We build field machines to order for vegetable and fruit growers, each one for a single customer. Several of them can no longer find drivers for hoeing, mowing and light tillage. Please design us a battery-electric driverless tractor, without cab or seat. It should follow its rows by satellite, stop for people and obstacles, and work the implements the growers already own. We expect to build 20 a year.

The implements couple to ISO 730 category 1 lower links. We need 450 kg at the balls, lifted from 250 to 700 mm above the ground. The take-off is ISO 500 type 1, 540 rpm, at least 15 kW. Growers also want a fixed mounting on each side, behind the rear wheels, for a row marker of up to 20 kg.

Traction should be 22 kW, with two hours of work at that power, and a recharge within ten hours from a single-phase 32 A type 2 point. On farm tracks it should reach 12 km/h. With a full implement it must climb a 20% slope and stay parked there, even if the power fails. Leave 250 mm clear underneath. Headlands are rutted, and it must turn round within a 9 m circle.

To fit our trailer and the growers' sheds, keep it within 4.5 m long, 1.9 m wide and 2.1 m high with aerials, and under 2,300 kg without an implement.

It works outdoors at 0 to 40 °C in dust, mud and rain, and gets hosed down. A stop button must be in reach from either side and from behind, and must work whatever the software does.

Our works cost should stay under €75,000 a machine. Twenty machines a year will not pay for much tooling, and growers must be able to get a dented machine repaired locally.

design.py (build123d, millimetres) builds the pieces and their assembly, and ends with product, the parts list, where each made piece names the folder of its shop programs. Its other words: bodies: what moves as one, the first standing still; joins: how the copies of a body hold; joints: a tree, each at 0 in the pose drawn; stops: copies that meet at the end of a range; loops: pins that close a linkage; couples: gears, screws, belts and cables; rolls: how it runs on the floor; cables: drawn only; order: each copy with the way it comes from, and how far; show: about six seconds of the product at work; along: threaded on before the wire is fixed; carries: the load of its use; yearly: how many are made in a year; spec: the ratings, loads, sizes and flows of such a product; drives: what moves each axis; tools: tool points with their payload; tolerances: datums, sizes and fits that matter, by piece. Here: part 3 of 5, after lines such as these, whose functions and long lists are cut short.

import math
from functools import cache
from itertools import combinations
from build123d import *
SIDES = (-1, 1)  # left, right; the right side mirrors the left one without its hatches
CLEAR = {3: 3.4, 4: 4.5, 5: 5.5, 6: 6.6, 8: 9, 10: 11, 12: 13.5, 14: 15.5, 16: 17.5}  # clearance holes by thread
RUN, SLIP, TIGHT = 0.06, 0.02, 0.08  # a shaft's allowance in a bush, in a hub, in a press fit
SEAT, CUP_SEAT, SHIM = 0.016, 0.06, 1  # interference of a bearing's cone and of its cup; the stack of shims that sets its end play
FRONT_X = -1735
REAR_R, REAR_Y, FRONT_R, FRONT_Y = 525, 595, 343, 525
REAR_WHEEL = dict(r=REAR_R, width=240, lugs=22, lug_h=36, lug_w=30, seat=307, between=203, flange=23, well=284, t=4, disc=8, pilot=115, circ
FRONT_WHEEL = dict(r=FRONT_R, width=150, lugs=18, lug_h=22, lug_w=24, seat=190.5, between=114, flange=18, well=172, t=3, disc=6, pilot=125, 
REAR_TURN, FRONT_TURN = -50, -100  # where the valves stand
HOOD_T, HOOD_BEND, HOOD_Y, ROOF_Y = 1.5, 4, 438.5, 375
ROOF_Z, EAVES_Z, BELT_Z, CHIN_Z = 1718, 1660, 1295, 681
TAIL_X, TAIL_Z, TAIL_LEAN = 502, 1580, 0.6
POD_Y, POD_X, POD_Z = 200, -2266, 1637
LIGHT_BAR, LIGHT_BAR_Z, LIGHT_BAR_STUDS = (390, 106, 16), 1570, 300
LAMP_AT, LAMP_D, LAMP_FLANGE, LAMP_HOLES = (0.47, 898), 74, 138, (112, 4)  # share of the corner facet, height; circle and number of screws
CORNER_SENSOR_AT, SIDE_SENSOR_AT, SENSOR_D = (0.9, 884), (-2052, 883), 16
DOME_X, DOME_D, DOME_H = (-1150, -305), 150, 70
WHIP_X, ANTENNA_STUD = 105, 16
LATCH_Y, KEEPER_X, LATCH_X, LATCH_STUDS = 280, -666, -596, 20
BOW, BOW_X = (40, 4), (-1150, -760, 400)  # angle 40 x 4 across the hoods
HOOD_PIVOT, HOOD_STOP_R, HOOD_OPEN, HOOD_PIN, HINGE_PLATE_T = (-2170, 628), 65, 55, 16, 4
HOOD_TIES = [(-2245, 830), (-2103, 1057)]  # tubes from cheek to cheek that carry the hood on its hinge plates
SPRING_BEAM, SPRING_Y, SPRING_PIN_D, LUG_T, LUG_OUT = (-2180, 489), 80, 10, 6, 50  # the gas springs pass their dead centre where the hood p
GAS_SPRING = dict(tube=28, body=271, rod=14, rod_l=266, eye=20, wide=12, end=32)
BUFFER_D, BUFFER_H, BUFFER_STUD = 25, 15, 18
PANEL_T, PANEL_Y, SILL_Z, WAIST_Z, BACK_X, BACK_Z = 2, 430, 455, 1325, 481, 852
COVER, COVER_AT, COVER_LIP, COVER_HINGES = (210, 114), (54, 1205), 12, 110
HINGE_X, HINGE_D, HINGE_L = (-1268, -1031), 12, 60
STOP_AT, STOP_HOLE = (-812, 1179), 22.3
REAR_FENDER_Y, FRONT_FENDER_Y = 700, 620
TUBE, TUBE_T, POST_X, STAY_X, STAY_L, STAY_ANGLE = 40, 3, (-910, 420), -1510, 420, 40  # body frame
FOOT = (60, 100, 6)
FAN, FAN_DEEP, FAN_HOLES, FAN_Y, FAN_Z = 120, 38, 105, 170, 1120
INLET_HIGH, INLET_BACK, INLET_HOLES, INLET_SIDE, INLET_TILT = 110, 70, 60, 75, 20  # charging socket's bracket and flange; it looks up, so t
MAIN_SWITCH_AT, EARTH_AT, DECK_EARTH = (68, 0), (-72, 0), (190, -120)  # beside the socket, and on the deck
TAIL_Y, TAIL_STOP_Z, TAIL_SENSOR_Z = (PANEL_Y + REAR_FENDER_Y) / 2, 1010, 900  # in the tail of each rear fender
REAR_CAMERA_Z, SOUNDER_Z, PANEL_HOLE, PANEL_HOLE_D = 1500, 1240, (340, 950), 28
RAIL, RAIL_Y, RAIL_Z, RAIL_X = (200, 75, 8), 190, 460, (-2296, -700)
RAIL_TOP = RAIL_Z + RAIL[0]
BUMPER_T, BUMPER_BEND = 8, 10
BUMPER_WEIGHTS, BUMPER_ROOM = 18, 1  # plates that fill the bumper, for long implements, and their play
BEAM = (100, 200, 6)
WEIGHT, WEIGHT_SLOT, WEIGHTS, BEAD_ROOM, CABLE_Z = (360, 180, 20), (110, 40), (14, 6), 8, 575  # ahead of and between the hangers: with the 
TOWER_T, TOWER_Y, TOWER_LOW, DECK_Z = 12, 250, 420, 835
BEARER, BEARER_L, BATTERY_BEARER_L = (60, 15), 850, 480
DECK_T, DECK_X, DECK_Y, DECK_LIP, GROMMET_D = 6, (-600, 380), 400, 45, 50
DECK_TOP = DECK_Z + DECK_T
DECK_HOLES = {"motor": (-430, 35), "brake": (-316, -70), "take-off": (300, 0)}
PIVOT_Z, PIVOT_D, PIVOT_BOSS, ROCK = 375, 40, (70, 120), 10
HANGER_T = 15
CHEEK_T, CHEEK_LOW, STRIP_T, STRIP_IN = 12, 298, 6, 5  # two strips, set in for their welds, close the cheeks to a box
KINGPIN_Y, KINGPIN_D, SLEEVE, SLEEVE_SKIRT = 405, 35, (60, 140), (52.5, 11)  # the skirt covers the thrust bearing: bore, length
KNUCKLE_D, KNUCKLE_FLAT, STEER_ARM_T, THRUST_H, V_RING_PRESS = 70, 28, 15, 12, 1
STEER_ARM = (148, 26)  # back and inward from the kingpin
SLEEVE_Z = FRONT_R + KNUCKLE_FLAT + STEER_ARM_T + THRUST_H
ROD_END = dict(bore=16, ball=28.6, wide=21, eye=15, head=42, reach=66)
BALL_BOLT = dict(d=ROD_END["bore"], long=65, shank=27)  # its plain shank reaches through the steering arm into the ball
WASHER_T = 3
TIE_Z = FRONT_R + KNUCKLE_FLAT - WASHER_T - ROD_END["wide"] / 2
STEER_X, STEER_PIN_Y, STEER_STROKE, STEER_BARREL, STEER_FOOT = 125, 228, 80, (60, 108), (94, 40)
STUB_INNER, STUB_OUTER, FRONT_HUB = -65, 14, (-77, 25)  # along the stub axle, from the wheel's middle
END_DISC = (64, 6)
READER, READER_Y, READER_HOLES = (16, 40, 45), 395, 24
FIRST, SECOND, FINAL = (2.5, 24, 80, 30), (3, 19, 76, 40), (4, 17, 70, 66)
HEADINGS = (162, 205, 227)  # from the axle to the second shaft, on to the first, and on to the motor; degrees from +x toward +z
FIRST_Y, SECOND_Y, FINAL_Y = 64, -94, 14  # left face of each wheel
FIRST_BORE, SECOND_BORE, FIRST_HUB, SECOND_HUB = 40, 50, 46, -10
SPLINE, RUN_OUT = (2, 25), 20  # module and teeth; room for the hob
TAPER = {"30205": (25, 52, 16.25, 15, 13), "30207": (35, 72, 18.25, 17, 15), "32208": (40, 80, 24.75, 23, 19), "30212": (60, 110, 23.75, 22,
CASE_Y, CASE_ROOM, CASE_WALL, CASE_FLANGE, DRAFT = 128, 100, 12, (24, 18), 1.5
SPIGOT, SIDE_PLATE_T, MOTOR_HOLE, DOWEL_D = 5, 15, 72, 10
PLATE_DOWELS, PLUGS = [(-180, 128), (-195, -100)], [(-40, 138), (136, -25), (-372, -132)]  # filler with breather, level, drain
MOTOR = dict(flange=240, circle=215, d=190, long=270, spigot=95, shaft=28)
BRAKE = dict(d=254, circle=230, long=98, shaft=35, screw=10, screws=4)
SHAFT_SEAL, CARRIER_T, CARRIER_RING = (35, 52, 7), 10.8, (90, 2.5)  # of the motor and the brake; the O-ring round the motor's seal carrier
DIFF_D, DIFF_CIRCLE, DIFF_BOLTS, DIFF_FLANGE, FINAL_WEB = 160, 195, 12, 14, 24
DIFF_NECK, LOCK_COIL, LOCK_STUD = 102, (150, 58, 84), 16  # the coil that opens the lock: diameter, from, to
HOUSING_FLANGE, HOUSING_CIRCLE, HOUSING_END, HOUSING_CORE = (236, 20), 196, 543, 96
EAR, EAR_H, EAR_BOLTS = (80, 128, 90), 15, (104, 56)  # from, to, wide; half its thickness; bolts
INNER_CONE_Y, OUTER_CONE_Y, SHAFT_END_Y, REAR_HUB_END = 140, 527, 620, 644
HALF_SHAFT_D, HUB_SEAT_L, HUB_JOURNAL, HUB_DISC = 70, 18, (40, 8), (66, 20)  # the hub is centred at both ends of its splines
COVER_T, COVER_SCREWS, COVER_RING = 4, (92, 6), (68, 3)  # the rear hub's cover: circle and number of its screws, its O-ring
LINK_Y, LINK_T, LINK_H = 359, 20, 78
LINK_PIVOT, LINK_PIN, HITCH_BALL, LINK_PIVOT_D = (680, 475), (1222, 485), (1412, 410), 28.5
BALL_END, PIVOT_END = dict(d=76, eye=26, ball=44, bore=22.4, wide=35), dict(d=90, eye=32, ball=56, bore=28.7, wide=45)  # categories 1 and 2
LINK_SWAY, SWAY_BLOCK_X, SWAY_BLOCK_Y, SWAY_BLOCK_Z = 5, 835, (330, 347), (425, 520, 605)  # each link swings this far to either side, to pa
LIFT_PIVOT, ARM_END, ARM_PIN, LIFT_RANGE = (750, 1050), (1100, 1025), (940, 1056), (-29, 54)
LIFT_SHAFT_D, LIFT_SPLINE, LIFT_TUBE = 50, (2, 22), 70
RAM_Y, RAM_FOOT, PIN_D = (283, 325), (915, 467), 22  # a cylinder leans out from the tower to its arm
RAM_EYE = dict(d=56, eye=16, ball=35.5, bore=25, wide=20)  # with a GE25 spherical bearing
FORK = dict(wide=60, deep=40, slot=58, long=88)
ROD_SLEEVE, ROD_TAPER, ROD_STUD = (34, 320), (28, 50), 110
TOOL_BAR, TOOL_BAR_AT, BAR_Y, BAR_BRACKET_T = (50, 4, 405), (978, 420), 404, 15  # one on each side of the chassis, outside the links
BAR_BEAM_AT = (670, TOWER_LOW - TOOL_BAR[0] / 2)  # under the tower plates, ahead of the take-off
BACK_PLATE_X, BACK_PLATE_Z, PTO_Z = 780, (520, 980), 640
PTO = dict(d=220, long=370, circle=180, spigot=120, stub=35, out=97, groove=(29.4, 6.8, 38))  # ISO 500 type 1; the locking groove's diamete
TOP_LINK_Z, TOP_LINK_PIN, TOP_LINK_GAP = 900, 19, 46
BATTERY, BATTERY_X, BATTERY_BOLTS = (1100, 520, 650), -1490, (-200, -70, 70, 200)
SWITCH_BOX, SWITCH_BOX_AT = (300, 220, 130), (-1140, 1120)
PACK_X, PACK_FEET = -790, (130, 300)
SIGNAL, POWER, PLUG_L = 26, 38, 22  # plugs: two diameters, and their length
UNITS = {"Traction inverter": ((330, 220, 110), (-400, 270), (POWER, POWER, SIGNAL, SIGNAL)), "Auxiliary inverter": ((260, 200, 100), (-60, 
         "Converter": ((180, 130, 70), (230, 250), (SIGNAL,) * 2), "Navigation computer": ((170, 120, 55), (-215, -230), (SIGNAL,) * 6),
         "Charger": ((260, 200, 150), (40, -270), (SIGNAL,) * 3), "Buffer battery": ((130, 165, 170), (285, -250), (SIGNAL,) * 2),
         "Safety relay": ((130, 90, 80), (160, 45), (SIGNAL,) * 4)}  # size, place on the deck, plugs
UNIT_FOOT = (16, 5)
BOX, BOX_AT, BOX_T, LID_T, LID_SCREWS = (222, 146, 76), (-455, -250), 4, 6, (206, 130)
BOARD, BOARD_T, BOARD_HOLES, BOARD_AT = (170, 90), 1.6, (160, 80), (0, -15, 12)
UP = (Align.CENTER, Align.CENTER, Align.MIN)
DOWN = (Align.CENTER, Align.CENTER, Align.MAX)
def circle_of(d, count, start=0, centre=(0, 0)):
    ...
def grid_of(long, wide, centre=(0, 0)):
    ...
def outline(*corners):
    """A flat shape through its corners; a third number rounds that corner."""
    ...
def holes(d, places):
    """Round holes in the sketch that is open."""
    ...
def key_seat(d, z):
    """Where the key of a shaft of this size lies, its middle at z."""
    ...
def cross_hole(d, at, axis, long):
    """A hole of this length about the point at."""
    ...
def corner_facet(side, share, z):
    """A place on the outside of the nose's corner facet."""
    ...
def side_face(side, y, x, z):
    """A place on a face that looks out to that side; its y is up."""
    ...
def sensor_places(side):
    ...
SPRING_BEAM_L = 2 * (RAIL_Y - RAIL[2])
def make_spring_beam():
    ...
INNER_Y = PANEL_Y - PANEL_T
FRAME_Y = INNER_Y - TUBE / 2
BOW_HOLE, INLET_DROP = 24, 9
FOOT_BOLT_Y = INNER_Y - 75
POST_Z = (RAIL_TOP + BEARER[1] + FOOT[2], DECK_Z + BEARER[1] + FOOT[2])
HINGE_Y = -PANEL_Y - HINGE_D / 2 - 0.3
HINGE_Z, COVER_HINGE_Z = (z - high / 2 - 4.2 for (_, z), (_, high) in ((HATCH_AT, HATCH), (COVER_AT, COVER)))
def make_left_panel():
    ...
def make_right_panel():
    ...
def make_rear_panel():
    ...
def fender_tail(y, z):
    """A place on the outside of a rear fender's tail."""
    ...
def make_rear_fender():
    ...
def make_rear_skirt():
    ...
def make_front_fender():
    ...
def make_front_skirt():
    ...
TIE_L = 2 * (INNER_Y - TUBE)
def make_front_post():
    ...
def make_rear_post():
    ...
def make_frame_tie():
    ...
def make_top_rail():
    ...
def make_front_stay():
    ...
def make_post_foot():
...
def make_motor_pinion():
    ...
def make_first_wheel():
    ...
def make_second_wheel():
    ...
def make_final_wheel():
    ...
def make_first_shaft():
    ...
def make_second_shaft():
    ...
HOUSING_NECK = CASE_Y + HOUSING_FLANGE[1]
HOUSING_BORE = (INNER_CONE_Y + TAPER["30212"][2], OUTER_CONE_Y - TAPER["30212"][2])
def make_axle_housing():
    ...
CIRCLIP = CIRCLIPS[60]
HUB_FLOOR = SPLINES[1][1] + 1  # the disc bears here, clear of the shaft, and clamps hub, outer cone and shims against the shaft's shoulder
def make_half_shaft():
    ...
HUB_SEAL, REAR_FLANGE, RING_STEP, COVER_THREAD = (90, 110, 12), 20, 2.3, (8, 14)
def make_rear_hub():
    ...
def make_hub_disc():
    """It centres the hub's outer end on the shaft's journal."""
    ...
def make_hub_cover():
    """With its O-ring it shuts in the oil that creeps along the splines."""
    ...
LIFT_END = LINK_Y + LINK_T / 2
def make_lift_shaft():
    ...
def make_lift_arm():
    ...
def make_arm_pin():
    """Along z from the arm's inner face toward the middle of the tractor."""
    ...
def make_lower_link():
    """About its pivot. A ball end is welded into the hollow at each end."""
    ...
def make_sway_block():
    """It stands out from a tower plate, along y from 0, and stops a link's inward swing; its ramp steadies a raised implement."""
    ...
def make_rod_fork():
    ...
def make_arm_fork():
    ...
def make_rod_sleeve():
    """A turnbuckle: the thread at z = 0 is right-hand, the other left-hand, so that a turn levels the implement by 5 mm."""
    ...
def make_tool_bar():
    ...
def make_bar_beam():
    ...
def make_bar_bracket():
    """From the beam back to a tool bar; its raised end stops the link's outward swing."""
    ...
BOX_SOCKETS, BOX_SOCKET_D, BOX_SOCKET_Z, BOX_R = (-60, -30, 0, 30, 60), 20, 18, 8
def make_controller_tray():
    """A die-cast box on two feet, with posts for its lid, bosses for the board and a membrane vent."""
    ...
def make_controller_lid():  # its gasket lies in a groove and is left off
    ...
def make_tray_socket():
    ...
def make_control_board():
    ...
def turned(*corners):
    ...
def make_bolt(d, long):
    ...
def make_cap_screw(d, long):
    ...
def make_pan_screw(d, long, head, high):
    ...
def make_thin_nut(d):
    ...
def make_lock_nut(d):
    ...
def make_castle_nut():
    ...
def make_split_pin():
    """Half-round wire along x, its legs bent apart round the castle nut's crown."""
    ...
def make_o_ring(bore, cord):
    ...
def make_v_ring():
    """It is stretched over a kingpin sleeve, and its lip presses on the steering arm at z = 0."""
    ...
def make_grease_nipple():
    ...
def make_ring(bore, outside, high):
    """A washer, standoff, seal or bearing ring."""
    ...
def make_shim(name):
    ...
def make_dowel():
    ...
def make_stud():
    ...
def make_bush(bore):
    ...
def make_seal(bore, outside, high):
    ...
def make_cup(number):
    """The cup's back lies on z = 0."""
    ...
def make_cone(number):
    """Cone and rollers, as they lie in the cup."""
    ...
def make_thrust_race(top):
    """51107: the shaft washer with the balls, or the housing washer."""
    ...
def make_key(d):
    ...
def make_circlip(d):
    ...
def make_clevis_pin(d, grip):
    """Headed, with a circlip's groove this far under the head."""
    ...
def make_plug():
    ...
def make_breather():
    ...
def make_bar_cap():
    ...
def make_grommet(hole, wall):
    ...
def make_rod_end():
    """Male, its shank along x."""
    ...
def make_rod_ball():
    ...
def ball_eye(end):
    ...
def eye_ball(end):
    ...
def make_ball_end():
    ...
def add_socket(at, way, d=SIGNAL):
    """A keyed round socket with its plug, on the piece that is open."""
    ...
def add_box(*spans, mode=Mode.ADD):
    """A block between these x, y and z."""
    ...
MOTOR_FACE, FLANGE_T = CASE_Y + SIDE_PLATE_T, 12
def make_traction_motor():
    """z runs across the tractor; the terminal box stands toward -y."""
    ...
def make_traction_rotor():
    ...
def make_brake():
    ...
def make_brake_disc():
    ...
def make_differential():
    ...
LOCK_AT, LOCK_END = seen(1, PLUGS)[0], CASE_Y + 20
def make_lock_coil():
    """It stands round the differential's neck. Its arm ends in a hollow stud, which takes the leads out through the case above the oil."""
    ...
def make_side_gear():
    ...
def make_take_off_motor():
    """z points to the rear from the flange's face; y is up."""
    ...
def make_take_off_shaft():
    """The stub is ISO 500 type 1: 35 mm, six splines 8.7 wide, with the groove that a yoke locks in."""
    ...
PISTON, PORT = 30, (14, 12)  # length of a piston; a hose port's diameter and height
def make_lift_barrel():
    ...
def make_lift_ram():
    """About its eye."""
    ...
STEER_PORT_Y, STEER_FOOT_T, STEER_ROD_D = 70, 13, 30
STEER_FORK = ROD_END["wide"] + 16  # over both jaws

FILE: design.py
def make_steering_barrel():
    """Along z; -y is up, and its feet stand toward -x."""
    (d, end), inside, foot = STEER_BARREL, STEER_STROKE + PISTON / 2, CHEEK_OUT - STEER_X
    with BuildPart() as barrel:
        Cylinder(d / 2, 2 * end)
        for s in SIDES:
            span = (s * (STEER_FOOT[0] - 14), s * end)
            add_box((foot, 0), (-22, 22), span)
            add_box((foot, foot + STEER_FOOT_T), (-STEER_FOOT[1] - 12, STEER_FOOT[1] + 12), span)
            with Locations(Plane((0, 1 - d / 2, s * STEER_PORT_Y), z_dir=(0, -1, 0))):
                Cylinder(PORT[0] / 2, PORT[1] + 1, align=UP)
        for y, z in grid_of(2 * STEER_FOOT[1], 2 * STEER_FOOT[0]):
            cross_hole(CLEAR[12], (foot, y, z), (1, 0, 0), 2 * STEER_FOOT_T)
        Cylinder(25, 2 * inside, mode=Mode.SUBTRACT)
        Cylinder((STEER_ROD_D + RUN) / 2, 2 * end, mode=Mode.SUBTRACT)
    return barrel.part


def make_steering_rod():
    with BuildPart() as rod:
        Cylinder(STEER_ROD_D / 2, 2 * (STEER_PIN_Y - 30))
        Cylinder(25 - RUN / 2, PISTON)
        for s in SIDES:
            add_box((-18, 18), (-STEER_FORK / 2, STEER_FORK / 2), (s * (STEER_PIN_Y - 33), s * (STEER_PIN_Y + 17)))
            add_box((-18, 18), (-ROD_END["wide"] / 2, ROD_END["wide"] / 2), (s * (STEER_PIN_Y - 24), s * (STEER_PIN_Y + 17)), mode=Mode.SUBTRACT)
            cross_hole(ROD_END["bore"] + 0.1, (0, 0, s * STEER_PIN_Y), (0, 1, 0), STEER_FORK)
    return rod.part


PACK_BLOCK = (50, 115, 90)  # half length, half width, height
PACK_PORTS = [(PACK_BLOCK[0], s * 95, 65) for s in SIDES]  # to the lift cylinders
PACK_STEERING = [(-15, s * 40, 0) for s in SIDES]
PACK_PLUGS = [(75, 25, 400), (75, -25, 400)]  # motor, valves


def make_power_pack():
    """Valve block, tank and motor, one over the other."""
    half, wide, high = PACK_BLOCK
    with BuildPart() as pack:
        add_box((-half, half), (-wide, wide), (0, high))
        add_box((-75, 75), (-110, 110), (high, 330))
        add(turned((0, 330), (130, 330), (130, 560, 10), (0, 560)))
        add_box((40, 75), (-45, 45), (365, 435))
        for s in SIDES:
            add_box((-80, 80), (s * wide, s * (PACK_FEET[1] / 2 + 15)), (0, 6))
        with Locations(*grid_of(*PACK_FEET)):
            Cylinder(CLEAR[8] / 2, 20, mode=Mode.SUBTRACT)
        for places, way, d in ((PACK_PORTS, (1, 0, 0), PORT[0]), (PACK_STEERING, (0, 0, -1), PORT[0]), (PACK_PLUGS, (1, 0, 0), SIGNAL)):
            for at in places:
                add_socket(at, way, d)
    return pack.part


# ---------------------------------------------------------------- bought electrics
BATTERY_FOOT, BATTERY_ENDS = 8, (BATTERY_X - BATTERY[0] / 2 - BEARER[0] / 2, POST_X[0])
SWITCH_SCREWS = grid_of(SWITCH_BOX[0] - 30, SWITCH_BOX[1] + UNIT_FOOT[0], SWITCH_BOX_AT)
SWITCH_PLUGS = [(SWITCH_BOX_AT[0] + SWITCH_BOX[0] / 2, -BATTERY[1] / 2 - 30 - 36 * (k % 2), SWITCH_BOX_AT[1] + 75 - 30 * k) for k in range(6)]
BATTERY_POLES, BATTERY_PLUG = [(SWITCH_BOX_AT[0] + s * 60, -BATTERY[1] / 2, 800) for s in SIDES], (BATTERY_X + BATTERY[0] / 2, -230, 900)  # power, management
SWITCH_FEEDS = [(x, y - 100, SWITCH_BOX_AT[1] - SWITCH_BOX[1] / 2) for x, y, _ in BATTERY_POLES]


def make_battery():
    long, wide, high = BATTERY
    seat = RAIL_TOP + BEARER[1]
    with BuildPart() as battery:
        with Locations((BATTERY_X, 0, RAIL_TOP)):
            Box(long, wide, high, align=UP)
        chamfer(battery.edges().group_by(Axis.Z)[-1], 15)
        for x in BATTERY_ENDS:
            add_box((x - BEARER[0] / 2, x + BEARER[0] / 2), (-BATTERY_BEARER_L / 2, BATTERY_BEARER_L / 2), (seat, seat + BATTERY_FOOT))
            with Locations(*[(x, y, seat) for y in BATTERY_BOLTS]):
                Cylinder(CLEAR[12] / 2, BATTERY_FOOT, align=UP, mode=Mode.SUBTRACT)
        for x, z in SWITCH_SCREWS:
            cross_hole(6, (x, -wide / 2, z), (0, 1, 0), 24)
        for at in BATTERY_POLES:
            add_socket(at, (0, -1, 0), POWER)
        add_socket(BATTERY_PLUG, (1, 0, 0))
    return battery.part


def make_switch_box():
    (long, high, deep), (x, z), back = SWITCH_BOX, SWITCH_BOX_AT, -BATTERY[1] / 2
    with BuildPart() as box:
        add_box((x - long / 2, x + long / 2), (back, back - deep), (z - high / 2, z + high / 2))
        add_box((x - long / 2, x + long / 2), (back, back - UNIT_FOOT[1]), (z - high / 2 - UNIT_FOOT[0], z + high / 2 + UNIT_FOOT[0]))
        add_box((x - 45, x + 45), (back - deep, back - deep - 22), (z - 18, z + 18))  # the service disconnect's grip
        for u, v in SWITCH_SCREWS:
            cross_hole(CLEAR[6], (u, back, v), (0, 1, 0), 2 * UNIT_FOOT[1])
        for k, at in enumerate(SWITCH_PLUGS):
            add_socket(at, (1, 0, 0), POWER if k < 2 else SIGNAL)
        for at in SWITCH_FEEDS:
            add_socket(at, (0, 0, -1), POWER)
    return box.part


def unit_plugs(name):
    """Where the sockets stand, on the side toward the middle of the deck."""
    (long, wide, high), (_, y), plugs = UNITS[name]
    count = len(plugs)
    return [((k + 0.5 - count / 2) * min(long / count, 60), -math.copysign(wide / 2, y), high - 32) for k in range(count)]


def make_unit(name):
    """A finned box on two feet."""
    (long, wide, high), (_, y), plugs = UNITS[name]
    with BuildPart() as unit:
        Box(long, wide, high, align=UP)
        Box(long + 2 * UNIT_FOOT[0], wide, UNIT_FOOT[1], align=UP)
        with Locations(*unit_holes((long, wide))):
            Cylinder(CLEAR[6] / 2, UNIT_FOOT[1], align=UP, mode=Mode.SUBTRACT)
        if name not in ("Buffer battery", "Safety relay"):
            with Locations((0, 0, high)), GridLocations(0, wide / 8, 1, 7):
                Box(long, wide / 12, 12, align=DOWN, mode=Mode.SUBTRACT)
        for at, d in zip(unit_plugs(name), plugs):
            add_socket(at, (0, -y, 0), d)
    return unit.part


LAMP_FLANGE_T, LAMP_DEEP = 3, 55


@cache
def make_lamp():
    with BuildPart() as lamp:
        add(turned((0, LAMP_FLANGE_T), (LAMP_FLANGE, LAMP_FLANGE_T, 1), (LAMP_FLANGE, 0), (LAMP_D, 0), (LAMP_D, -25), (30, -LAMP_DEEP), (0, -LAMP_DEEP)))
        with Locations(*circle_of(*LAMP_HOLES)):
            Cylinder(CLEAR[5] / 2, 10, mode=Mode.SUBTRACT)
    return lamp.part


def domed(d, rim, high, z=0):
    """A round wall under a shallow dome."""
    with BuildPart() as dome:
        with BuildSketch(Plane.XZ):
            with BuildLine():
                Polyline((0, z + high), (0, z), (d / 2, z), (d / 2, z + rim))
                TangentArc((0, z + high), (d / 2, z + rim), tangent=(1, 0))
            make_face()
        revolve(axis=Axis.Z)
    return dome.part


@cache
def make_lamp_lens():
    return domed(LAMP_D, 8, 20, LAMP_FLANGE_T)


SENSOR_L, STUD_L = 40, 16


def make_sensor():
    return turned((0, 3), (22, 3, 1), (22, 0), (SENSOR_D, 0), (SENSOR_D, -SENSOR_L, 1), (0, -SENSOR_L))


@cache
def make_dome():
    with BuildPart() as dome:
        add(turned((0, -STUD_L), (ANTENNA_STUD, -STUD_L, 1), (ANTENNA_STUD, 0), (60, 0), (60, 18), (DOME_D, 38), (0, 38)))
        add(domed(DOME_D, 10, DOME_H - 38, 38))
    return dome.part


def make_whip():
    with BuildPart() as whip:
        with BuildLine(Plane.XZ) as path:
            FilletPolyline((0, 0), (0, 85), (38, 135), radius=30)
        with BuildSketch():
            Circle(16)
        sweep(path=path.line)
        fillet(whip.faces().sort_by(Axis.Z)[-1].edges(), 10)
        add(turned((0, 0), (ANTENNA_STUD, 0), (ANTENNA_STUD, -STUD_L, 1), (0, -STUD_L)))
    return whip.part

def make_light_bar():
    with BuildPart() as bar:
        with BuildSketch():
            RectangleRounded(*LIGHT_BAR[:2], 12)
        extrude(amount=LIGHT_BAR[2])
        fillet(bar.edges().group_by(Axis.Z)[-1], 3)
        with GridLocations(LIGHT_BAR_STUDS, 0, 2, 1):
            Cylinder(2.5, 12, align=DOWN)
        Cylinder(9, 12, align=DOWN)
    return bar.part


STOP_DEEP = 50


def make_stop_button():
    return turned((0, 30), (24, 30), (40, 26), (40, 18), (22, 16), (22, 8), (30, 8, 1), (30, 0), (22, 0), (22, -STOP_DEEP, 1), (0, -STOP_DEEP))


def make_sounder():
    return turned((0, 22), (44, 22, 3), (44, 0), (22, 0), (22, -STOP_DEEP, 1), (0, -STOP_DEEP))


def make_rear_camera():
    with BuildPart() as camera:
        add(turned((0, -STUD_L), (ANTENNA_STUD, -STUD_L, 1), (ANTENNA_STUD, 0), (0, 0)))
        add(domed(56, 16, 38))
    return camera.part


def make_main_switch():
    return turned((0, 22), (22, 22, 1), (22, 8), (30, 8, 1), (30, 0), (22, 0), (22, -STOP_DEEP, 1), (0, -STOP_DEEP))


@cache
def make_fan():
    with BuildPart() as fan:
        with BuildSketch():
            RectangleRounded(FAN, FAN, 6)
            holes(CLEAR[4], grid_of(FAN_HOLES, FAN_HOLES))
            holes(FAN - 4, [(0, 0)])
        extrude(amount=FAN_DEEP)
        Cylinder(24, FAN_DEEP, align=UP)
        for turn in (45, 135):
            Box(FAN, 6, 4, rotation=(0, 0, turn), align=UP)
        with Locations((0, 0, 21)), PolarLocations(38, 7):
            Box(34, 30, 2, rotation=(45, 0, 0))
    return fan.part


INLET_FLANGE = 5


def make_inlet():
    with BuildPart() as inlet:
        with BuildSketch():
            RectangleRounded(INLET_SIDE, INLET_SIDE, 7)
            holes(CLEAR[5], grid_of(INLET_HOLES, INLET_HOLES))
        extrude(amount=INLET_FLANGE)
        add(turned((0, -40), (54, -40, 8), (54, 0), (66, 0), (66, 45, 2), (58, 45), (58, 15), (0, 15)))
    return inlet.part


def make_angle_reader():
    """On the rear cheek's face, x = 0; its head reaches toward the magnet disc."""
    deep, wide, high = READER
    with BuildPart() as reader:
        add_box((0, deep), (-wide / 2, wide / 2), (-10, high - 10))
        add_box((END_DISC[0] / 2 + 2 - CHEEK_OUT, 0), (-10, 10), (high - 22, high - 10))
        for s in SIDES:
            cross_hole(CLEAR[5], (0, s * READER_HOLES / 2, 0), (1, 0, 0), 2 * deep)
    return reader.part


def make_buffer():
    return turned((0, BUFFER_H), (BUFFER_D, BUFFER_H, 1), (BUFFER_D, 0), (6, 0), (6, -BUFFER_STUD, 0.6), (0, -BUFFER_STUD))


LATCH_PIVOT, LATCH_OPEN, LATCH_REACH = 16, 40, LATCH_X - KEEPER_X


def add_latch_foot():
    add_box((-14, 14), (-LATCH_STUDS / 2 - 7, LATCH_STUDS / 2 + 7), (0, 3))
    with GridLocations(0, LATCH_STUDS, 1, 2):
        Cylinder(2.5, 10, align=DOWN)


@cache
def make_latch_base():
    with BuildPart() as base:
        add_latch_foot()
        for s in SIDES:
            add_box((-8, 8), (s * 8.1, s * 11), (3, LATCH_PIVOT + 7))
        with Locations((0, 0, LATCH_PIVOT)):
            Cylinder(2.5, 20, rotation=(90, 0, 0))
    return base.part


@cache
def make_latch_lever():
    """About its pivot: the hook reaches forward, the grip stands up to the rear."""
    hook = -LATCH_REACH - 5.1
    with BuildPart() as lever:
        with BuildSketch(Plane.XZ):
            add(outline((hook, -2), (hook, -11), (hook - 4, -11), (hook - 4, 2, 3), (-12, 2), (-4, 7), (58, 50, 2), (62, 44, 2), (8, 4), (5, -7, 4), (-8, -7, 4), (-14, -2)))
            holes(5.05, [(0, 0)])
        extrude(amount=8, both=True)
    return lever.part


@cache
def make_keeper():
    with BuildPart() as keeper:
        add_latch_foot()
        add_box((-5, 5), (-8, 8), (3, LATCH_PIVOT - 2))
    return keeper.part


# ---------------------------------------------------------------- where the pieces stand
FLIP, REARWARD = Rot(180, 0, 0), Rot(0, 90, 0)
ROOF_TOP, AXLE_Y, UPRIGHT = ROOF_Z + HOOD_T, (0, 1, 0), (0, 0, 1)
ROD_GAP = (math.dist(ARM_END, LINK_PIN) - ROD_SLEEVE[1]) / 2  # from a fork's pin to the sleeve
TIE_GAP = (TIE_ROD_L - TIE_TUBE_L) / 2
HINGE_PLATE_Y, TOP_LINK_Y = RAIL_Y + 1 + HINGE_PLATE_T / 2, TOP_LINK_GAP / 2 + TOWER_T


def across(x, z, y=0):
    """z runs across the tractor, to the right."""
    return Pos(x, y, z) * Rot(-90, 0, 0)


def case_side(side, at=AXLE_XZ, out=0):
    return Pos(at[0], side * out, REAR_R + at[1]) * Rot(-90 * side, 0, 0)


def gear_turns():
    """How far the second shaft, the first and the motor are turned, each with a gap toward a tooth of the wheel before it."""
    turns = [0]
    for (_, pinion, wheel, _), heading in zip((FINAL, SECOND, FIRST), HEADINGS):
        turns.append(180 - heading - (180 + (heading + turns[-1]) * wheel) % 360 / pinion)
    return turns[1:]


def rear_axle(side, out=0):
    return side_face(side, out, 0, REAR_R)


def rear_shaft(side, out=0):
    return rear_axle(side, out) * Rot(0, 0, REAR_TURN)


def front_stub(side, out=0):
    return side_face(side, FRONT_Y + out, FRONT_X, FRONT_R)


def front_hub(side, out=0):
    return front_stub(side, out) * Rot(0, 0, FRONT_TURN)


def kingpin(side, z):
    return Pos(FRONT_X, side * KINGPIN_Y, z)


def tie_pins(side):
    """On the steering arm, and on the cylinder's rod."""
    return Vector(FRONT_X + STEER_ARM[0], side * (KINGPIN_Y - STEER_ARM[1]), TIE_Z), Vector(FRONT_X + STEER_X, side * STEER_PIN_Y, TIE_Z)


def tie_ends(side):
    a, b = tie_pins(side)
    return [Plane(p, x_dir=q - p, z_dir=UPRIGHT).location for p, q in ((a, b), (b, a))]


def toward(a, b, y):
    """At a, with z toward b."""
    u, v = b[0] - a[0], b[1] - a[1]
    return Plane((a[0], y, a[1]), x_dir=(v, 0, -u), z_dir=(u, 0, v)).location


def ram_pins(side):
    """On the cylinder shaft, and on the lift arm."""
    return [Vector(x, side * y, z) for (x, z), y in zip((RAM_FOOT, ARM_PIN), RAM_Y)]


def lift_barrel(side):
    foot, top = ram_pins(side)
    return Plane(foot, x_dir=Vector(AXLE_Y).cross(top - foot), z_dir=top - foot).location


def on_rear_panel(x, y, z):
    return Pos(x, y, z) * REARWARD


def wheel_places(hub, wheel):
    """Of the dish, the valve and the bolts of a wheel."""
    return hub, hub * Pos(wheel["well"], 0, wheel["valve_z"]) * Rot(0, -90, 0), [hub * Pos(*p, wheel["disc"] / 2) for p in wheel_bolts(wheel)]


REAR_WHEELS, FRONT_WHEELS = [wheel_places(rear_shaft(s, REAR_Y), REAR_WHEEL) for s in SIDES], [wheel_places(front_hub(s), FRONT_WHEEL) for s in SIDES]
GEARS = case_side(1)
SECOND_AT, FIRST_AT, ROTOR_AT = (case_side(1, at) * Rot(0, 0, turn) for at, turn in zip(SHAFTS[1:], gear_turns()))
MOTOR_AT = case_side(1, MOTOR_XZ) * Rot(0, 0, 180 - HEADINGS[2])
FIRST_BEARINGS, SECOND_BEARINGS, DIFF_BEARINGS = ([case_side(s, at, out) * FLIP for s in SIDES] for at, out in ((FIRST_XZ, CUP_Y), (SECOND_XZ, CUP_Y), (AXLE_XZ, CUP_Y - SPIGOT)))
AXLE_BEARINGS = [place for s in SIDES for place in (rear_axle(s, HOUSING_BORE[0]) * FLIP, rear_axle(s, HOUSING_BORE[1]))]
INNER_BEARINGS, OUTER_BEARINGS = [front_stub(s, STUB_INNER + TAPER["30207"][2]) * FLIP for s in SIDES], [front_stub(s, STUB_OUTER - TAPER["30205"][2]) for s in SIDES]
PIVOT_AT = Pos(FRONT_X, 0, PIVOT_Z) * REARWARD
END_DISCS = [*[side_face(s, LIFT_END, *LIFT_PIVOT) for s in SIDES], PIVOT_AT * Pos(0, 0, PIVOT_L / 2), kingpin(1, SLEEVE_TOP + 0.5), kingpin(-1, SLEEVE_TOP + 0.5)]
FORKS = [toward(a, b, s * LINK_Y) * FLIP for s in SIDES for a, b in ((ARM_END, LINK_PIN), (LINK_PIN, ARM_END))]
FORK_PINS = [side_face(s, LINK_Y + FORK["wide"] / 2, *at) for s in SIDES for at in (ARM_END, LINK_PIN)]
HOOD_PINS = [side_face(s, HINGE_PLATE_Y + HINGE_PLATE_T / 2 + 0.5, *at) for s in SIDES for at in (HOOD_PIVOT, HOOD_STOP)]
TOP_LINK_AT = side_face(-1, TOP_LINK_Y, BACK_PLATE_X + TOWER_T + TOP_LINK_OUT, TOP_LINK_Z)
FORK_PIN, HINGE_PIN, TOP_PIN = (PIN_D, FORK["wide"] + 0.5), (HOOD_PIN, RAIL[2] + HINGE_PLATE_T + 2), (TOP_LINK_PIN, 2 * TOP_LINK_Y + 0.5)  # diameter, grip
RAM_ENDS = [side_face(s, RAM_END, *RAM_FOOT) for s in SIDES] + [side_face(s, RAM_Y[1] - RAM_EYE["wide"] / 2, *ARM_PIN) * FLIP for s in SIDES]
RAM_L = math.dist(*ram_pins(1))
ROD_NUTS = [place * Pos(0, 0, -z) for place in FORKS for z in (FORK["long"] + 10, ROD_GAP)]  # on the fork and on the sleeve; each fourth is left-hand
SPRING_FOOT, SPRING_TOP = SPRING_ENDS = (SPRING_BEAM[0] + LUG_OUT, SPRING_BEAM[1]), (HOOD_TIES[1][0], HOOD_TIES[1][1] - LUG_OUT)
LUG_Y = (GAS_SPRING["wide"] + 1 + LUG_T) / 2
SPRING_PIN, SPRING_PINS = (SPRING_PIN_D, 2 * LUG_Y + LUG_T + 0.5), [side_face(s, SPRING_Y - LUG_Y - LUG_T / 2, *at) * FLIP for at in SPRING_ENDS for s in SIDES]
WEIGHT_X = [x - k * WEIGHT[2] for x, count in zip((FRONT_X - HANGER_X - HANGER_T / 2 - BEAD_ROOM, FRONT_X + HANGER_X - HANGER_T / 2), WEIGHTS) for k in range(count)]
CARRIER_AT = case_side(1, MOTOR_XZ, CASE_Y)
PTO_AT = Plane((BACK_PLATE_X, 0, PTO_Z), x_dir=(0, 1, 0), z_dir=(1, 0, 0)).location
PACK_AT, BOX_PLACE = Pos(PACK_X, 0, RAIL_TOP), Pos(*BOX_AT, DECK_TOP)
LAMPS, SENSORS = [corner_facet(s, *LAMP_AT) for s in SIDES], [place for s in SIDES for place in sensor_places(s)]
LAMP_SCREWS = [lamp * Pos(p) for lamp in LAMPS for p in circle_of(*LAMP_HOLES)]
LIGHT_BAR_AT = Plane((POD_X, 0, LIGHT_BAR_Z), x_dir=(0, -1, 0), z_dir=(-1, 0, 0)).location
INLET_AT = side_face(-1, INNER_Y, COVER_AT[0], COVER_AT[1] - INLET_DROP) * Rot(-INLET_TILT, 0, 0)
INLET_SCREWS = [INLET_AT * Pos(*p, -INLET_BACK) for p in grid_of(INLET_HOLES, INLET_HOLES)]
FAN_SCREWS = [p for s in SIDES for p in grid_of(FAN_HOLES, FAN_HOLES, (s * FAN_Y, FAN_Z))]
STOP_BUTTONS, TAIL_SENSORS = [side_face(s, PANEL_Y, *STOP_AT) for s in SIDES] + [fender_tail(s * TAIL_Y, TAIL_STOP_Z) for s in SIDES], [fender_tail(s * TAIL_Y, TAIL_SENSOR_Z) for s in SIDES]
MAIN_SWITCH, SOUNDER, REAR_CAMERA = INLET_AT * Pos(*MAIN_SWITCH_AT, PANEL_T - INLET_BACK), on_rear_panel(BACK_X, 0, SOUNDER_Z), on_rear_panel(TAIL_X + 0.1 + HOOD_T, 0, REAR_CAMERA_Z)
EARTHS = [(INLET_AT * Pos(*EARTH_AT, -INLET_BACK) * FLIP * Rot(0, 0, 90), PANEL_T), (Pos(*DECK_EARTH, DECK_TOP) * Rot(0, 0, 180), DECK_T)]  # on bare metal: the terminal's seat, and the wall
HINGES = [Pos(x, HINGE_Y, z) * Rot(0, 90 * s, 0) for xs, z in ((HINGE_X, HINGE_Z), ([COVER_AT[0] + s * COVER_HINGES / 2 for s in SIDES], COVER_HINGE_Z)) for x, s in zip(xs, SIDES)]
RIVET_NUTS = [Pos(x + BOW_HOLE, s * FRAME_Y, WAIST_Z) for x in BOW_X[:2] for s in SIDES]


if __name__ == "__main__":
    rear_tyre, front_tyre, rear_dish, front_dish, half_shaft, rear_hub, housing = make_rear_tyre(), make_front_tyre(), make_rear_dish(), make_front_dish(), make_half_shaft(), make_rear_hub(), make_axle_housing()
    assembly = Compound(children=[
        Pos(0, -RAIL_Y, RAIL_Z + RAIL[0] / 2) * make_left_rail(),  # Left rail-1
        Pos(0, RAIL_Y, RAIL_Z + RAIL[0] / 2) * make_right_rail(),  # Right rail-1
        Pos(RAIL_X[0], 0, 0) * make_front_plate(),  # Front plate-1
        Pos() * make_bumper(),  # Bumper-1
        *[Pos(0, s * (RAIL_Y - BUMPER_T / 2), 0) * make_bumper_end() for s in SIDES],  # Bumper end
        *[Pos(0, (k - (BUMPER_WEIGHTS - 1) / 2) * WEIGHT[2], -BUMPER_ROOM) * make_bumper_weight() for k in range(BUMPER_WEIGHTS)],  # Bumper weight
        *[Pos(FRONT_X + s * HANGER_X, 0, 0) * make_axle_hanger() for s in SIDES],  # Axle hanger
        *[Pos(x, 0, RAIL_Z + RAIL[2]) * make_front_weight() for x in WEIGHT_X],  # Front weight
        across(*SPRING_BEAM, -SPRING_BEAM_L / 2) * make_spring_beam(),  # Spring beam-1
        across(RAIL_X[1] + BEAM[0] / 2, RAIL_Z + BEAM[1] / 2, -TOWER_IN) * make_cross_beam(),  # Cross beam-1
        *[Pos(0, s * TOWER_Y, 0) * make_tower_plate() for s in SIDES],  # Tower plate
        *[Pos(u * EAR_BOLTS[0], s * TOWER_Y, PAD_Z) * make_axle_pad() for s in SIDES for u in SIDES],  # Axle pad
        Pos(BATTERY_ENDS[0], 0, RAIL_TOP) * make_battery_bearer(),  # Battery bearer-1
        *[Pos(x, 0, z) * make_body_bearer() for x, z in zip(POST_X, (RAIL_TOP, DECK_Z))],  # Body bearer
        Pos(0, 0, DECK_Z) * make_deck(),  # Deck-1
        Pos(BACK_PLATE_X, 0, 0) * make_back_plate(),  # Back plate-1
        Pos(BACK_PLATE_X + TOWER_T, 0, PTO_Z) * make_pto_guard(),  # Take-off guard-1
        *[Pos(BACK_PLATE_X + TOWER_T, s * (TOP_LINK_Y - TOWER_T / 2), TOP_LINK_Z) * make_top_link_lug() for s in SIDES],  # Top link lug
        across(*LIFT_PIVOT, -LIFT_TUBE_L / 2) * make_lift_tube(),  # Lift tube-1
        across(*LINK_PIVOT) * make_link_shaft(),  # Link shaft-1
        across(*RAM_FOOT) * make_ram_shaft(),  # Cylinder shaft-1
        *[Pos(SWAY_BLOCK_X, s * (TOWER_Y + TOWER_T / 2), 0) * Rot(0, 0, 90 - 90 * s) * make_sway_block() for s in SIDES],  # Sway block

        case_side(-1) * make_left_case(),  # Left case-1
        case_side(1) * make_right_case(),  # Right case-1
        *[case_side(-1) * Pos(*p, CASE_FLANGE[1]) * make_cap_screw(10, 35) for p in flange_holes(-1)[0]],  # Case screw
        *[GEARS * Pos(*p, -12) * make_dowel() for p in flange_holes(1)[1]],  # Case dowel
        case_side(-1, PLUGS[0], CASE_Y) * make_breather(),  # Breather-1
        *[case_side(-1, p, CASE_Y) * make_plug() for p in PLUGS[1:]],  # Oil plug
        case_side(-1, out=CASE_Y) * make_brake_plate(),  # Brake plate-1
        case_side(1, out=CASE_Y) * make_motor_plate(),  # Motor plate-1
        *[case_side(s, p, CASE_Y - 12) * make_dowel() for s in SIDES for p in PLATE_DOWELS],  # Plate dowel
        *[case_side(s) * Pos(*p, MOTOR_FACE - COUNTERBORE[1]) * make_cap_screw(10, 25) for s in SIDES for p in case_side_holes(s)[10]],  # Plate screw
        MOTOR_AT * make_traction_motor(),  # Traction motor-1
        ROTOR_AT * make_traction_rotor(),  # Traction rotor-1
        CARRIER_AT * make_seal_carrier(),  # Seal carrier-1
        CARRIER_AT * Pos(0, 0, SHAFT_SEAL[2] + 1) * FLIP * make_seal(*SHAFT_SEAL),  # Motor seal-1
        CARRIER_AT * Pos(0, 0, CARRIER_T / 2) * make_o_ring(*CARRIER_RING),  # Carrier O-ring-1
        *[case_side(1, p, MOTOR_FACE + FLANGE_T) * make_bolt(12, 25) for p in MOTOR_BOLTS],  # Motor bolt
        ROTOR_AT * make_motor_pinion(),  # Motor pinion-1
        ROTOR_AT * key_seat(MOTOR["shaft"], MOTOR_KEY_Y).location * make_key(MOTOR["shaft"]),  # Motor key-1
        ROTOR_AT * Pos(0, 0, PINION_SPAN[0][0]) * FLIP * make_ring(10.5, 30, 2.5),  # Pinion washer-1
        ROTOR_AT * Pos(0, 0, PINION_SPAN[0][0] - 2.5) * FLIP * make_bolt(10, 20),  # Pinion bolt-1
        FIRST_AT * make_first_shaft(),  # First shaft-1
        FIRST_AT * make_first_wheel(),  # First wheel-1
        FIRST_AT * key_seat(FIRST_BORE, FIRST_KEY_Y).location * make_key(FIRST_BORE),  # First key-1
        *[place * make_cup("30207") for place in FIRST_BEARINGS],  # First cup
        *[place * make_cone("30207") for place in FIRST_BEARINGS],  # First cone
        *[place * FLIP * make_shim("First") for place in FIRST_BEARINGS],  # First shim
        case_side(-1, FIRST_XZ, MOTOR_FACE - LEAD_IN) * FLIP * make_seal(*SHAFT_SEAL),  # Brake seal-1
        case_side(-1, FIRST_XZ) * make_brake(),  # Brake-1
        FIRST_AT * FLIP * make_brake_disc(),  # Brake disc-1
        FIRST_AT * key_seat(BRAKE["shaft"], BRAKE_KEY_Y).location * make_key(BRAKE["shaft"]),  # Brake key-1
        *[case_side(-1, p, MOTOR_FACE + BRAKE["long"]) * make_cap_screw(BRAKE["screw"], 110) for p in BRAKE_SCREWS],  # Brake screw
        SECOND_AT * make_second_shaft(),  # Second shaft-1
        SECOND_AT * make_second_wheel(),  # Second wheel-1
        SECOND_AT * key_seat(SECOND_BORE, SECOND_KEY_Y).location * make_key(SECOND_BORE),  # Second key-1
        *[place * make_cup("32208") for place in SECOND_BEARINGS],  # Second cup
        *[place * make_cone("32208") for place in SECOND_BEARINGS],  # Second cone
        *[place * FLIP * make_shim("Second") for place in SECOND_BEARINGS],  # Second shim
        GEARS * make_differential(),  # Differential-1
        *[rear_shaft(s) * make_side_gear() for s in SIDES],  # Side gear
        GEARS * make_lock_coil(),  # Lock coil-1
        GEARS * Pos(*LOCK_AT, CASE_Y) * make_thin_nut(LOCK_STUD),  # Coil nut-1
        GEARS * make_final_wheel(),  # Final wheel-1
        *[GEARS * Pos(*p, FINAL_Y + FINAL_WEB) * make_bolt(12, 55) for p in circle_of(DIFF_CIRCLE, DIFF_BOLTS)],  # Final bolt
        *[GEARS * Pos(*p, FINAL_Y - DIFF_FLANGE) * FLIP * make_lock_nut(12) for p in circle_of(DIFF_CIRCLE, DIFF_BOLTS)],  # Final nut
        *[place * make_cup("32016") for place in DIFF_BEARINGS],  # Differential cup
        *[place * make_cone("32016") for place in DIFF_BEARINGS],  # Differential cone
        *[place * FLIP * make_shim("Differential") for place in DIFF_BEARINGS],  # Differential shim
        *[rear_axle(s) * housing for s in SIDES],  # Axle housing
        *[rear_axle(s, HOUSING_NECK) * Pos(p) * make_bolt(12, 40) for s in SIDES for p in circle_of(HOUSING_CIRCLE, 6, 30)],  # Housing bolt
        *[Pos(*p, PAD_Z + PAD_T) * make_bolt(16, 45) for s in SIDES for p in grid_of(2 * EAR_BOLTS[0], EAR_BOLTS[1], (0, s * TOWER_Y))],  # Pad bolt
        *[rear_shaft(s) * half_shaft for s in SIDES],  # Half-shaft
        *[place * make_cup("30212") for place in AXLE_BEARINGS],  # Axle cup
        *[place * make_cone("30212") for place in AXLE_BEARINGS],  # Axle cone
        *[rear_shaft(s, INNER_CONE_Y - CIRCLIP[1]) * make_circlip(60) for s in SIDES],  # Circlip
        *[rear_axle(s, HOUSING_END - 1) * FLIP * make_seal(*HUB_SEAL) for s in SIDES],  # Axle seal
        *[rear_shaft(s) * rear_hub for s in SIDES],  # Rear hub
        *[rear_shaft(s, OUTER_CONE_Y - TAPER["30212"][3] - SHIM) * make_shim("Axle") for s in SIDES],  # Axle shim
        *[rear_shaft(s, HUB_FLOOR) * make_hub_disc() for s in SIDES],  # Hub disc
        *[rear_shaft(s, HUB_FLOOR + HUB_DISC[1]) * make_bolt(16, 40) for s in SIDES],  # Hub bolt
        *[rear_shaft(s, REAR_HUB_END - RING_STEP / 2) * make_o_ring(*COVER_RING) for s in SIDES],  # Cover O-ring
        *[rear_shaft(s, REAR_HUB_END) * make_hub_cover() for s in SIDES],  # Hub cover
        *[rear_shaft(s, REAR_HUB_END + COVER_T) * Pos(p) * make_bolt(COVER_THREAD[0], 16) for s in SIDES for p in circle_of(*COVER_SCREWS)],  # Cover bolt
        *[place * make_end_disc() for place in END_DISCS[:-1]],  # End disc
        END_DISCS[-1] * make_ring(CLEAR[16], *END_DISC),  # Angle magnet-1
        *[place * Pos(0, 0, END_DISC[1]) * make_bolt(16, 30) for place in END_DISCS],  # End bolt
        *[wheel[0] * rear_dish for wheel in REAR_WHEELS],  # Rear dish
        *[Pos(0, s * REAR_Y, REAR_R) * Rot(90, 0, 0) * rear_tyre for s in SIDES],  # Rear tyre
        *[wheel[1] * make_valve() for wheel in REAR_WHEELS],  # Rear valve
        *[place * make_bolt(REAR_WHEEL["bolt"], 30) for wheel in REAR_WHEELS for place in wheel[2]],  # Rear wheel bolt

        *[Pos(FRONT_X + s * (CHEEK_OUT - CHEEK_T / 2), 0, 0) * make_axle_cheek() for s in SIDES],  # Axle cheek
        Pos(FRONT_X, 0, 0) * make_top_strip(),  # Top strip-1
        Pos(FRONT_X, 0, 0) * make_bottom_strip(),  # Bottom strip-1
        PIVOT_AT * Pos(0, 0, -PIVOT_BOSS[1] / 2) * make_pivot_boss(),  # Pivot boss-1
        *[PIVOT_AT * turn * Pos(0, 0, -PIVOT_BOSS[1] / 2) * make_bush(PIVOT_D) for turn in (Rot(), FLIP)],  # Pivot bush
        PIVOT_AT * Pos(0, 0, -PIVOT_L / 2) * make_pivot_pin(),  # Pivot pin-1
        *[kingpin(s, SLEEVE_Z) * make_kingpin_sleeve() for s in SIDES],  # Kingpin sleeve
        *[kingpin(s, SLEEVE_Z + NIPPLE_Z) * Pos(-SLEEVE[0] / 2, 0, 0) * Rot(0, -90, 0) * make_grease_nipple() for s in SIDES],  # Grease nipple
        *[kingpin(s, SLEEVE_Z - THRUST_H) * make_v_ring() for s in SIDES],  # Kingpin seal
        *[place * make_bush(KINGPIN_D) for s in SIDES for place in (kingpin(s, SLEEVE_Z), kingpin(s, SLEEVE_TOP) * FLIP)],  # Kingpin bush
        *[kingpin(s, SLEEVE_Z - THRUST_H) * make_thrust_race(True) for s in SIDES],  # Thrust washer
        *[kingpin(s, SLEEVE_Z - THRUST_H) * make_thrust_race(False) for s in SIDES],  # Thrust race
        *[kingpin(s, SLEEVE_TOP + 0.5) * make_kingpin() for s in SIDES],  # Kingpin
        *[front_stub(s) * make_stub_axle() for s in SIDES],  # Stub axle
        *[kingpin(s, FRONT_R + KNUCKLE_FLAT) * Rot(0, 0, -s * math.degrees(math.atan2(STEER_ARM[1], STEER_ARM[0]))) * make_steering_arm() for s in SIDES],  # Steering arm
        *[front_hub(s) * make_front_hub() for s in SIDES],  # Front hub
        *[place * make_cup("30207") for place in INNER_BEARINGS],  # Inner cup
        *[place * make_cone("30207") for place in INNER_BEARINGS],  # Inner cone
        *[place * make_cup("30205") for place in OUTER_BEARINGS],  # Outer cup
        *[place * make_cone("30205") for place in OUTER_BEARINGS],  # Outer cone
        *[front_stub(s, FRONT_HUB[0] + 1) * make_seal(50, TAPER["30207"][1], 8) for s in SIDES],  # Hub seal
        *[front_stub(s, STUB_OUTER) * make_ring(21, 37, WASHER_T) for s in SIDES],  # Hub washer
        *[front_stub(s, STUB_OUTER + WASHER_T) * make_castle_nut() for s in SIDES],  # Hub nut
        *[front_stub(s, SPLIT_PIN_Z) * make_split_pin() for s in SIDES],  # Split pin
        *[front_hub(s, FRONT_HUB[1]) * make_hub_cap() for s in SIDES],  # Hub cap
        *[wheel[0] * front_dish for wheel in FRONT_WHEELS],  # Front dish
        *[Pos(FRONT_X, s * FRONT_Y, FRONT_R) * Rot(90, 0, 0) * front_tyre for s in SIDES],  # Front tyre
        *[wheel[1] * make_valve() for wheel in FRONT_WHEELS],  # Front valve
        *[place * make_bolt(FRONT_WHEEL["bolt"], 20) for wheel in FRONT_WHEELS for place in wheel[2]],  # Front wheel bolt
        across(FRONT_X + STEER_X, TIE_Z) * make_steering_barrel(),  # Steering barrel-1
        across(FRONT_X + STEER_X, TIE_Z) * make_steering_rod(),  # Steering rod-1
        *[Pos(FRONT_X + CHEEK_OUT + STEER_FOOT_T, y, z) * REARWARD * make_cap_screw(12, 25) for y, z in STEER_BOLTS],  # Steering screw
        *[place * make_rod_end() for s in SIDES for place in tie_ends(s)],  # Rod end

        *[place * make_rod_ball() for s in SIDES for place in tie_ends(s)],  # Rod ball
        *[tie_ends(s)[0] * Pos(TIE_GAP, 0, 0) * REARWARD * make_tie_tube() for s in SIDES],  # Tie tube
        *[place * Pos(TIE_GAP, 0, 0) * Rot(0, -90, 30) * make_thin_nut(16) for s in SIDES for place in tie_ends(s)],  # Tie nut
        *[tie_ends(s)[0] * Pos(0, 0, ROD_END["wide"] / 2) * make_ring(17, 30, WASHER_T) for s in SIDES],  # Ball washer
        *[place * Pos(0, 0, up) * make_bolt(BALL_BOLT["d"], BALL_BOLT["long"]) for s in SIDES for place, up in zip(tie_ends(s), (SLEEVE_Z - THRUST_H - TIE_Z, STEER_FORK / 2))],  # Ball bolt
        *[place * FLIP * Pos(0, 0, down / 2) * make_lock_nut(16) for s in SIDES for place, down in zip(tie_ends(s), (ROD_END["wide"], STEER_FORK))],  # Ball nut
        Pos(FRONT_X + CHEEK_OUT, -READER_Y, READER_SCREWS[0][1]) * make_angle_reader(),  # Angle reader-1
        *[Pos(FRONT_X + CHEEK_OUT + READER[0], y, z) * REARWARD * make_cap_screw(5, 25) for y, z in READER_SCREWS],  # Reader screw

        *[side_face(s, LIFT_TUBE_L / 2 - RUN_OUT, *LIFT_PIVOT) * FLIP * make_bush(LIFT_SHAFT_D) for s in SIDES],  # Lift bush
        across(*LIFT_PIVOT) * make_lift_shaft(),  # Lift shaft-1
        *[Pos(LIFT_PIVOT[0], s * LINK_Y, LIFT_PIVOT[1]) * make_lift_arm() for s in SIDES],  # Lift arm
        *[side_face(s, LINK_Y - LINK_T / 2, *ARM_PIN) * FLIP * make_arm_pin() for s in SIDES],  # Arm pin
        *[across(*ARM_END, s * LINK_Y) * ball_eye(BALL_END) for s in SIDES],  # Arm eye
        *[across(*ARM_END, s * LINK_Y) * eye_ball(BALL_END) for s in SIDES],  # Arm ball
        *[lift_barrel(s) * make_lift_barrel() for s in SIDES],  # Lift barrel
        *[lift_barrel(s) * Pos(0, 0, RAM_L) * make_lift_ram() for s in SIDES],  # Lift ram
        *[across(p.X, p.Z, p.Y) * eye_ball(RAM_EYE) for s in SIDES for p in ram_pins(s)],  # Eye ball
        *[place * make_ring(10.5, 30, 2.5) for place in RAM_ENDS],  # Eye washer
        *[place * Pos(0, 0, 2.5) * make_bolt(10, 20) for place in RAM_ENDS],  # Eye bolt
        *[Pos(LINK_PIVOT[0], s * LINK_Y, LINK_PIVOT[1]) * make_lower_link() for s in SIDES],  # Lower link
        *[across(*HITCH_BALL, s * LINK_Y) * make_ball_end() for s in SIDES],  # Ball end
        *[across(*LINK_PIVOT, s * LINK_Y) * ball_eye(PIVOT_END) for s in SIDES],  # Link eye
        *[across(*LINK_PIVOT, s * LINK_Y) * eye_ball(PIVOT_END) for s in SIDES],  # Link ball
        *[side_face(s, LINK_END, *LINK_PIVOT) * make_ring(13, 37, WASHER_T) for s in SIDES],  # Link washer
        *[side_face(s, LINK_END + WASHER_T, *LINK_PIVOT) * make_bolt(12, 25) for s in SIDES],  # Link bolt
        across(*BAR_BEAM_AT, -BAR_Y) * make_bar_beam(),  # Bar beam-1
        *[side_face(s, BAR_Y + BAR_BRACKET_T, *TOOL_BAR_AT) * make_tool_bar() for s in SIDES],  # Tool bar
        *[side_face(s, BAR_Y + BAR_BRACKET_T + TOOL_BAR[2], *TOOL_BAR_AT) * make_bar_cap() for s in SIDES],  # Bar cap
        *[Pos(0, s * (BAR_Y + BAR_BRACKET_T / 2), 0) * make_bar_bracket() for s in SIDES],  # Bar bracket
        *[place * make_arm_fork() for place in FORKS[::2]],  # Arm fork
        *[place * make_rod_fork() for place in FORKS[1::2]],  # Rod fork
        *[place * Pos(0, 0, -FORK["slot"] - 5) * make_stud() for place in FORKS[::2]],  # Rod stud
        *[place * Pos(0, 0, -FORK["slot"] - 5) * make_stud() for place in FORKS[1::2]],  # Left-hand stud
        *[place * make_thin_nut(20) for k, place in enumerate(ROD_NUTS) if k % 4 < 3],  # Rod nut
        *[place * make_thin_nut(20) for place in ROD_NUTS[3::4]],  # Left-hand nut
        *[place * FLIP * Pos(0, 0, ROD_GAP) * make_rod_sleeve() for place in FORKS[::2]],  # Rod sleeve
        *[place * make_clevis_pin(*FORK_PIN) for place in FORK_PINS],  # Fork pin
        *[place * Pos(0, 0, -FORK_PIN[1]) * FLIP * make_circlip(PIN_D) for place in FORK_PINS],  # Fork clip
        TOP_LINK_AT * make_clevis_pin(*TOP_PIN),  # Top link pin-1
        TOP_LINK_AT * Pos(0, 0, -TOP_PIN[1]) * FLIP * make_circlip(TOP_LINK_PIN),  # Top link clip-1
        PTO_AT * make_take_off_motor(),  # Take-off motor-1
        PTO_AT * make_take_off_shaft(),  # Take-off shaft-1
        *[PTO_AT * Pos(*p, TOWER_T) * make_bolt(12, 30) for p in circle_of(PTO["circle"], 4, 45)],  # Take-off bolt
        PACK_AT * make_power_pack(),  # Power pack-1
        *[PACK_AT * Pos(*p, 6) * make_cap_screw(8, 16) for p in grid_of(*PACK_FEET)],  # Pack screw

        Pos() * make_battery(),  # Battery-1
        *[Pos(x, y, RAIL_TOP + BEARER[1] + BATTERY_FOOT) * make_cap_screw(12, 20) for x in BATTERY_ENDS for y in BATTERY_BOLTS],  # Battery screw
        Pos() * make_switch_box(),  # Switch box-1
        *[side_face(-1, BATTERY[1] / 2 + UNIT_FOOT[1], *p) * make_cap_screw(6, 12) for p in SWITCH_SCREWS],  # Switch box screw
        Pos(*UNITS["Traction inverter"][1], DECK_TOP) * make_unit("Traction inverter"),  # Traction inverter-1
        Pos(*UNITS["Auxiliary inverter"][1], DECK_TOP) * make_unit("Auxiliary inverter"),  # Auxiliary inverter-1
        Pos(*UNITS["Converter"][1], DECK_TOP) * make_unit("Converter"),  # Converter-1
        Pos(*UNITS["Navigation computer"][1], DECK_TOP) * make_unit("Navigation computer"),  # Navigation computer-1
        Pos(*UNITS["Charger"][1], DECK_TOP) * make_unit("Charger"),  # Charger-1
        Pos(*UNITS["Buffer battery"][1], DECK_TOP) * make_unit("Buffer battery"),  # Buffer battery-1
        Pos(*UNITS["Safety relay"][1], DECK_TOP) * make_unit("Safety relay"),  # Safety relay-1
        *[Pos(*p, DECK_TOP + UNIT_FOOT[1]) * make_cap_screw(6, 12) for p in deck_screws()],  # Deck screw
        *[Pos(*p, DECK_Z) * make_grommet(GROMMET_D, DECK_T) for p in DECK_HOLES.values()],  # Deck grommet
        *[side_face(s, TOWER_IN, *HOSE_HOLE) * make_grommet(GROMMET_D, TOWER_T) for s in SIDES],  # Tower grommet
        BOX_PLACE * make_controller_tray(),  # Controller tray-1
        *[BOX_PLACE * across(x, BOX_SOCKET_Z, BOX[1] / 2) * make_tray_socket() for x in BOX_SOCKETS],  # Tray socket
        BOX_PLACE * Pos(BOARD_AT) * make_control_board(),  # Control board-1
        *[BOX_PLACE * Pos(BOARD_AT) * Pos(*p, BOARD_T) * make_pan_screw(3, 6, 5.6, 2.4) for p in grid_of(*BOARD_HOLES)],  # Board screw
        BOX_PLACE * Pos(0, 0, BOX[2]) * make_controller_lid(),  # Controller lid-1
        *[BOX_PLACE * Pos(*p, BOX[2] + LID_T) * make_cap_screw(4, 16) for p in grid_of(*LID_SCREWS)],  # Lid screw

        Pos(0, PANEL_T / 2 - PANEL_Y, 0) * make_left_panel(),  # Left panel-1
        Pos(0, PANEL_Y - PANEL_T / 2, 0) * make_right_panel(),  # Right panel-1
        Pos(BACK_X, 0, 0) * make_rear_panel(),  # Rear panel-1
        *[Pos(POST_X[0], s * FRAME_Y, POST_Z[0]) * make_front_post() for s in SIDES],  # Front post
        *[Pos(POST_X[1], s * FRAME_Y, POST_Z[1]) * make_rear_post() for s in SIDES],  # Rear post
        *[Pos(x, s * (INNER_Y - FOOT[1] / 2), z - FOOT[2]) * Rot(0, 0, 90 - 90 * s) * make_post_foot() for s in SIDES for x, z in zip(POST_X, POST_Z)],  # Post foot
        *[Pos(x, s * FOOT_BOLT_Y, z) * make_bolt(12, 20) for s in SIDES for x, z in zip(POST_X, POST_Z)],  # Foot bolt
        *[Plane((STAY_X, s * FRAME_Y, WAIST_Z - TUBE / 2), x_dir=UPRIGHT, z_dir=(1, 0, 0)).location * make_top_rail() for s in SIDES],  # Top rail
        *[Pos(STAY_X, s * FRAME_Y, WAIST_Z - TUBE / 2) * Rot(0, -90 - STAY_ANGLE, 0) * make_front_stay() for s in SIDES],  # Front stay
        *[across(x, WAIST_Z - TUBE / 2, -TIE_L / 2) * make_frame_tie() for x in POST_X],  # Frame tie
        *[Pos(0, s * (PANEL_Y + REAR_FENDER_Y) / 2, 0) * make_rear_fender() for s in SIDES],  # Rear fender
        *[Pos(0, s * (REAR_FENDER_Y - PANEL_T / 2), 0) * make_rear_skirt() for s in SIDES],  # Rear skirt
        *[Pos(0, s * (PANEL_Y + FRONT_FENDER_Y) / 2, 0) * make_front_fender() for s in SIDES],  # Front fender
        *[Pos(0, s * (FRONT_FENDER_Y - PANEL_T / 2), 0) * make_front_skirt() for s in SIDES],  # Front skirt
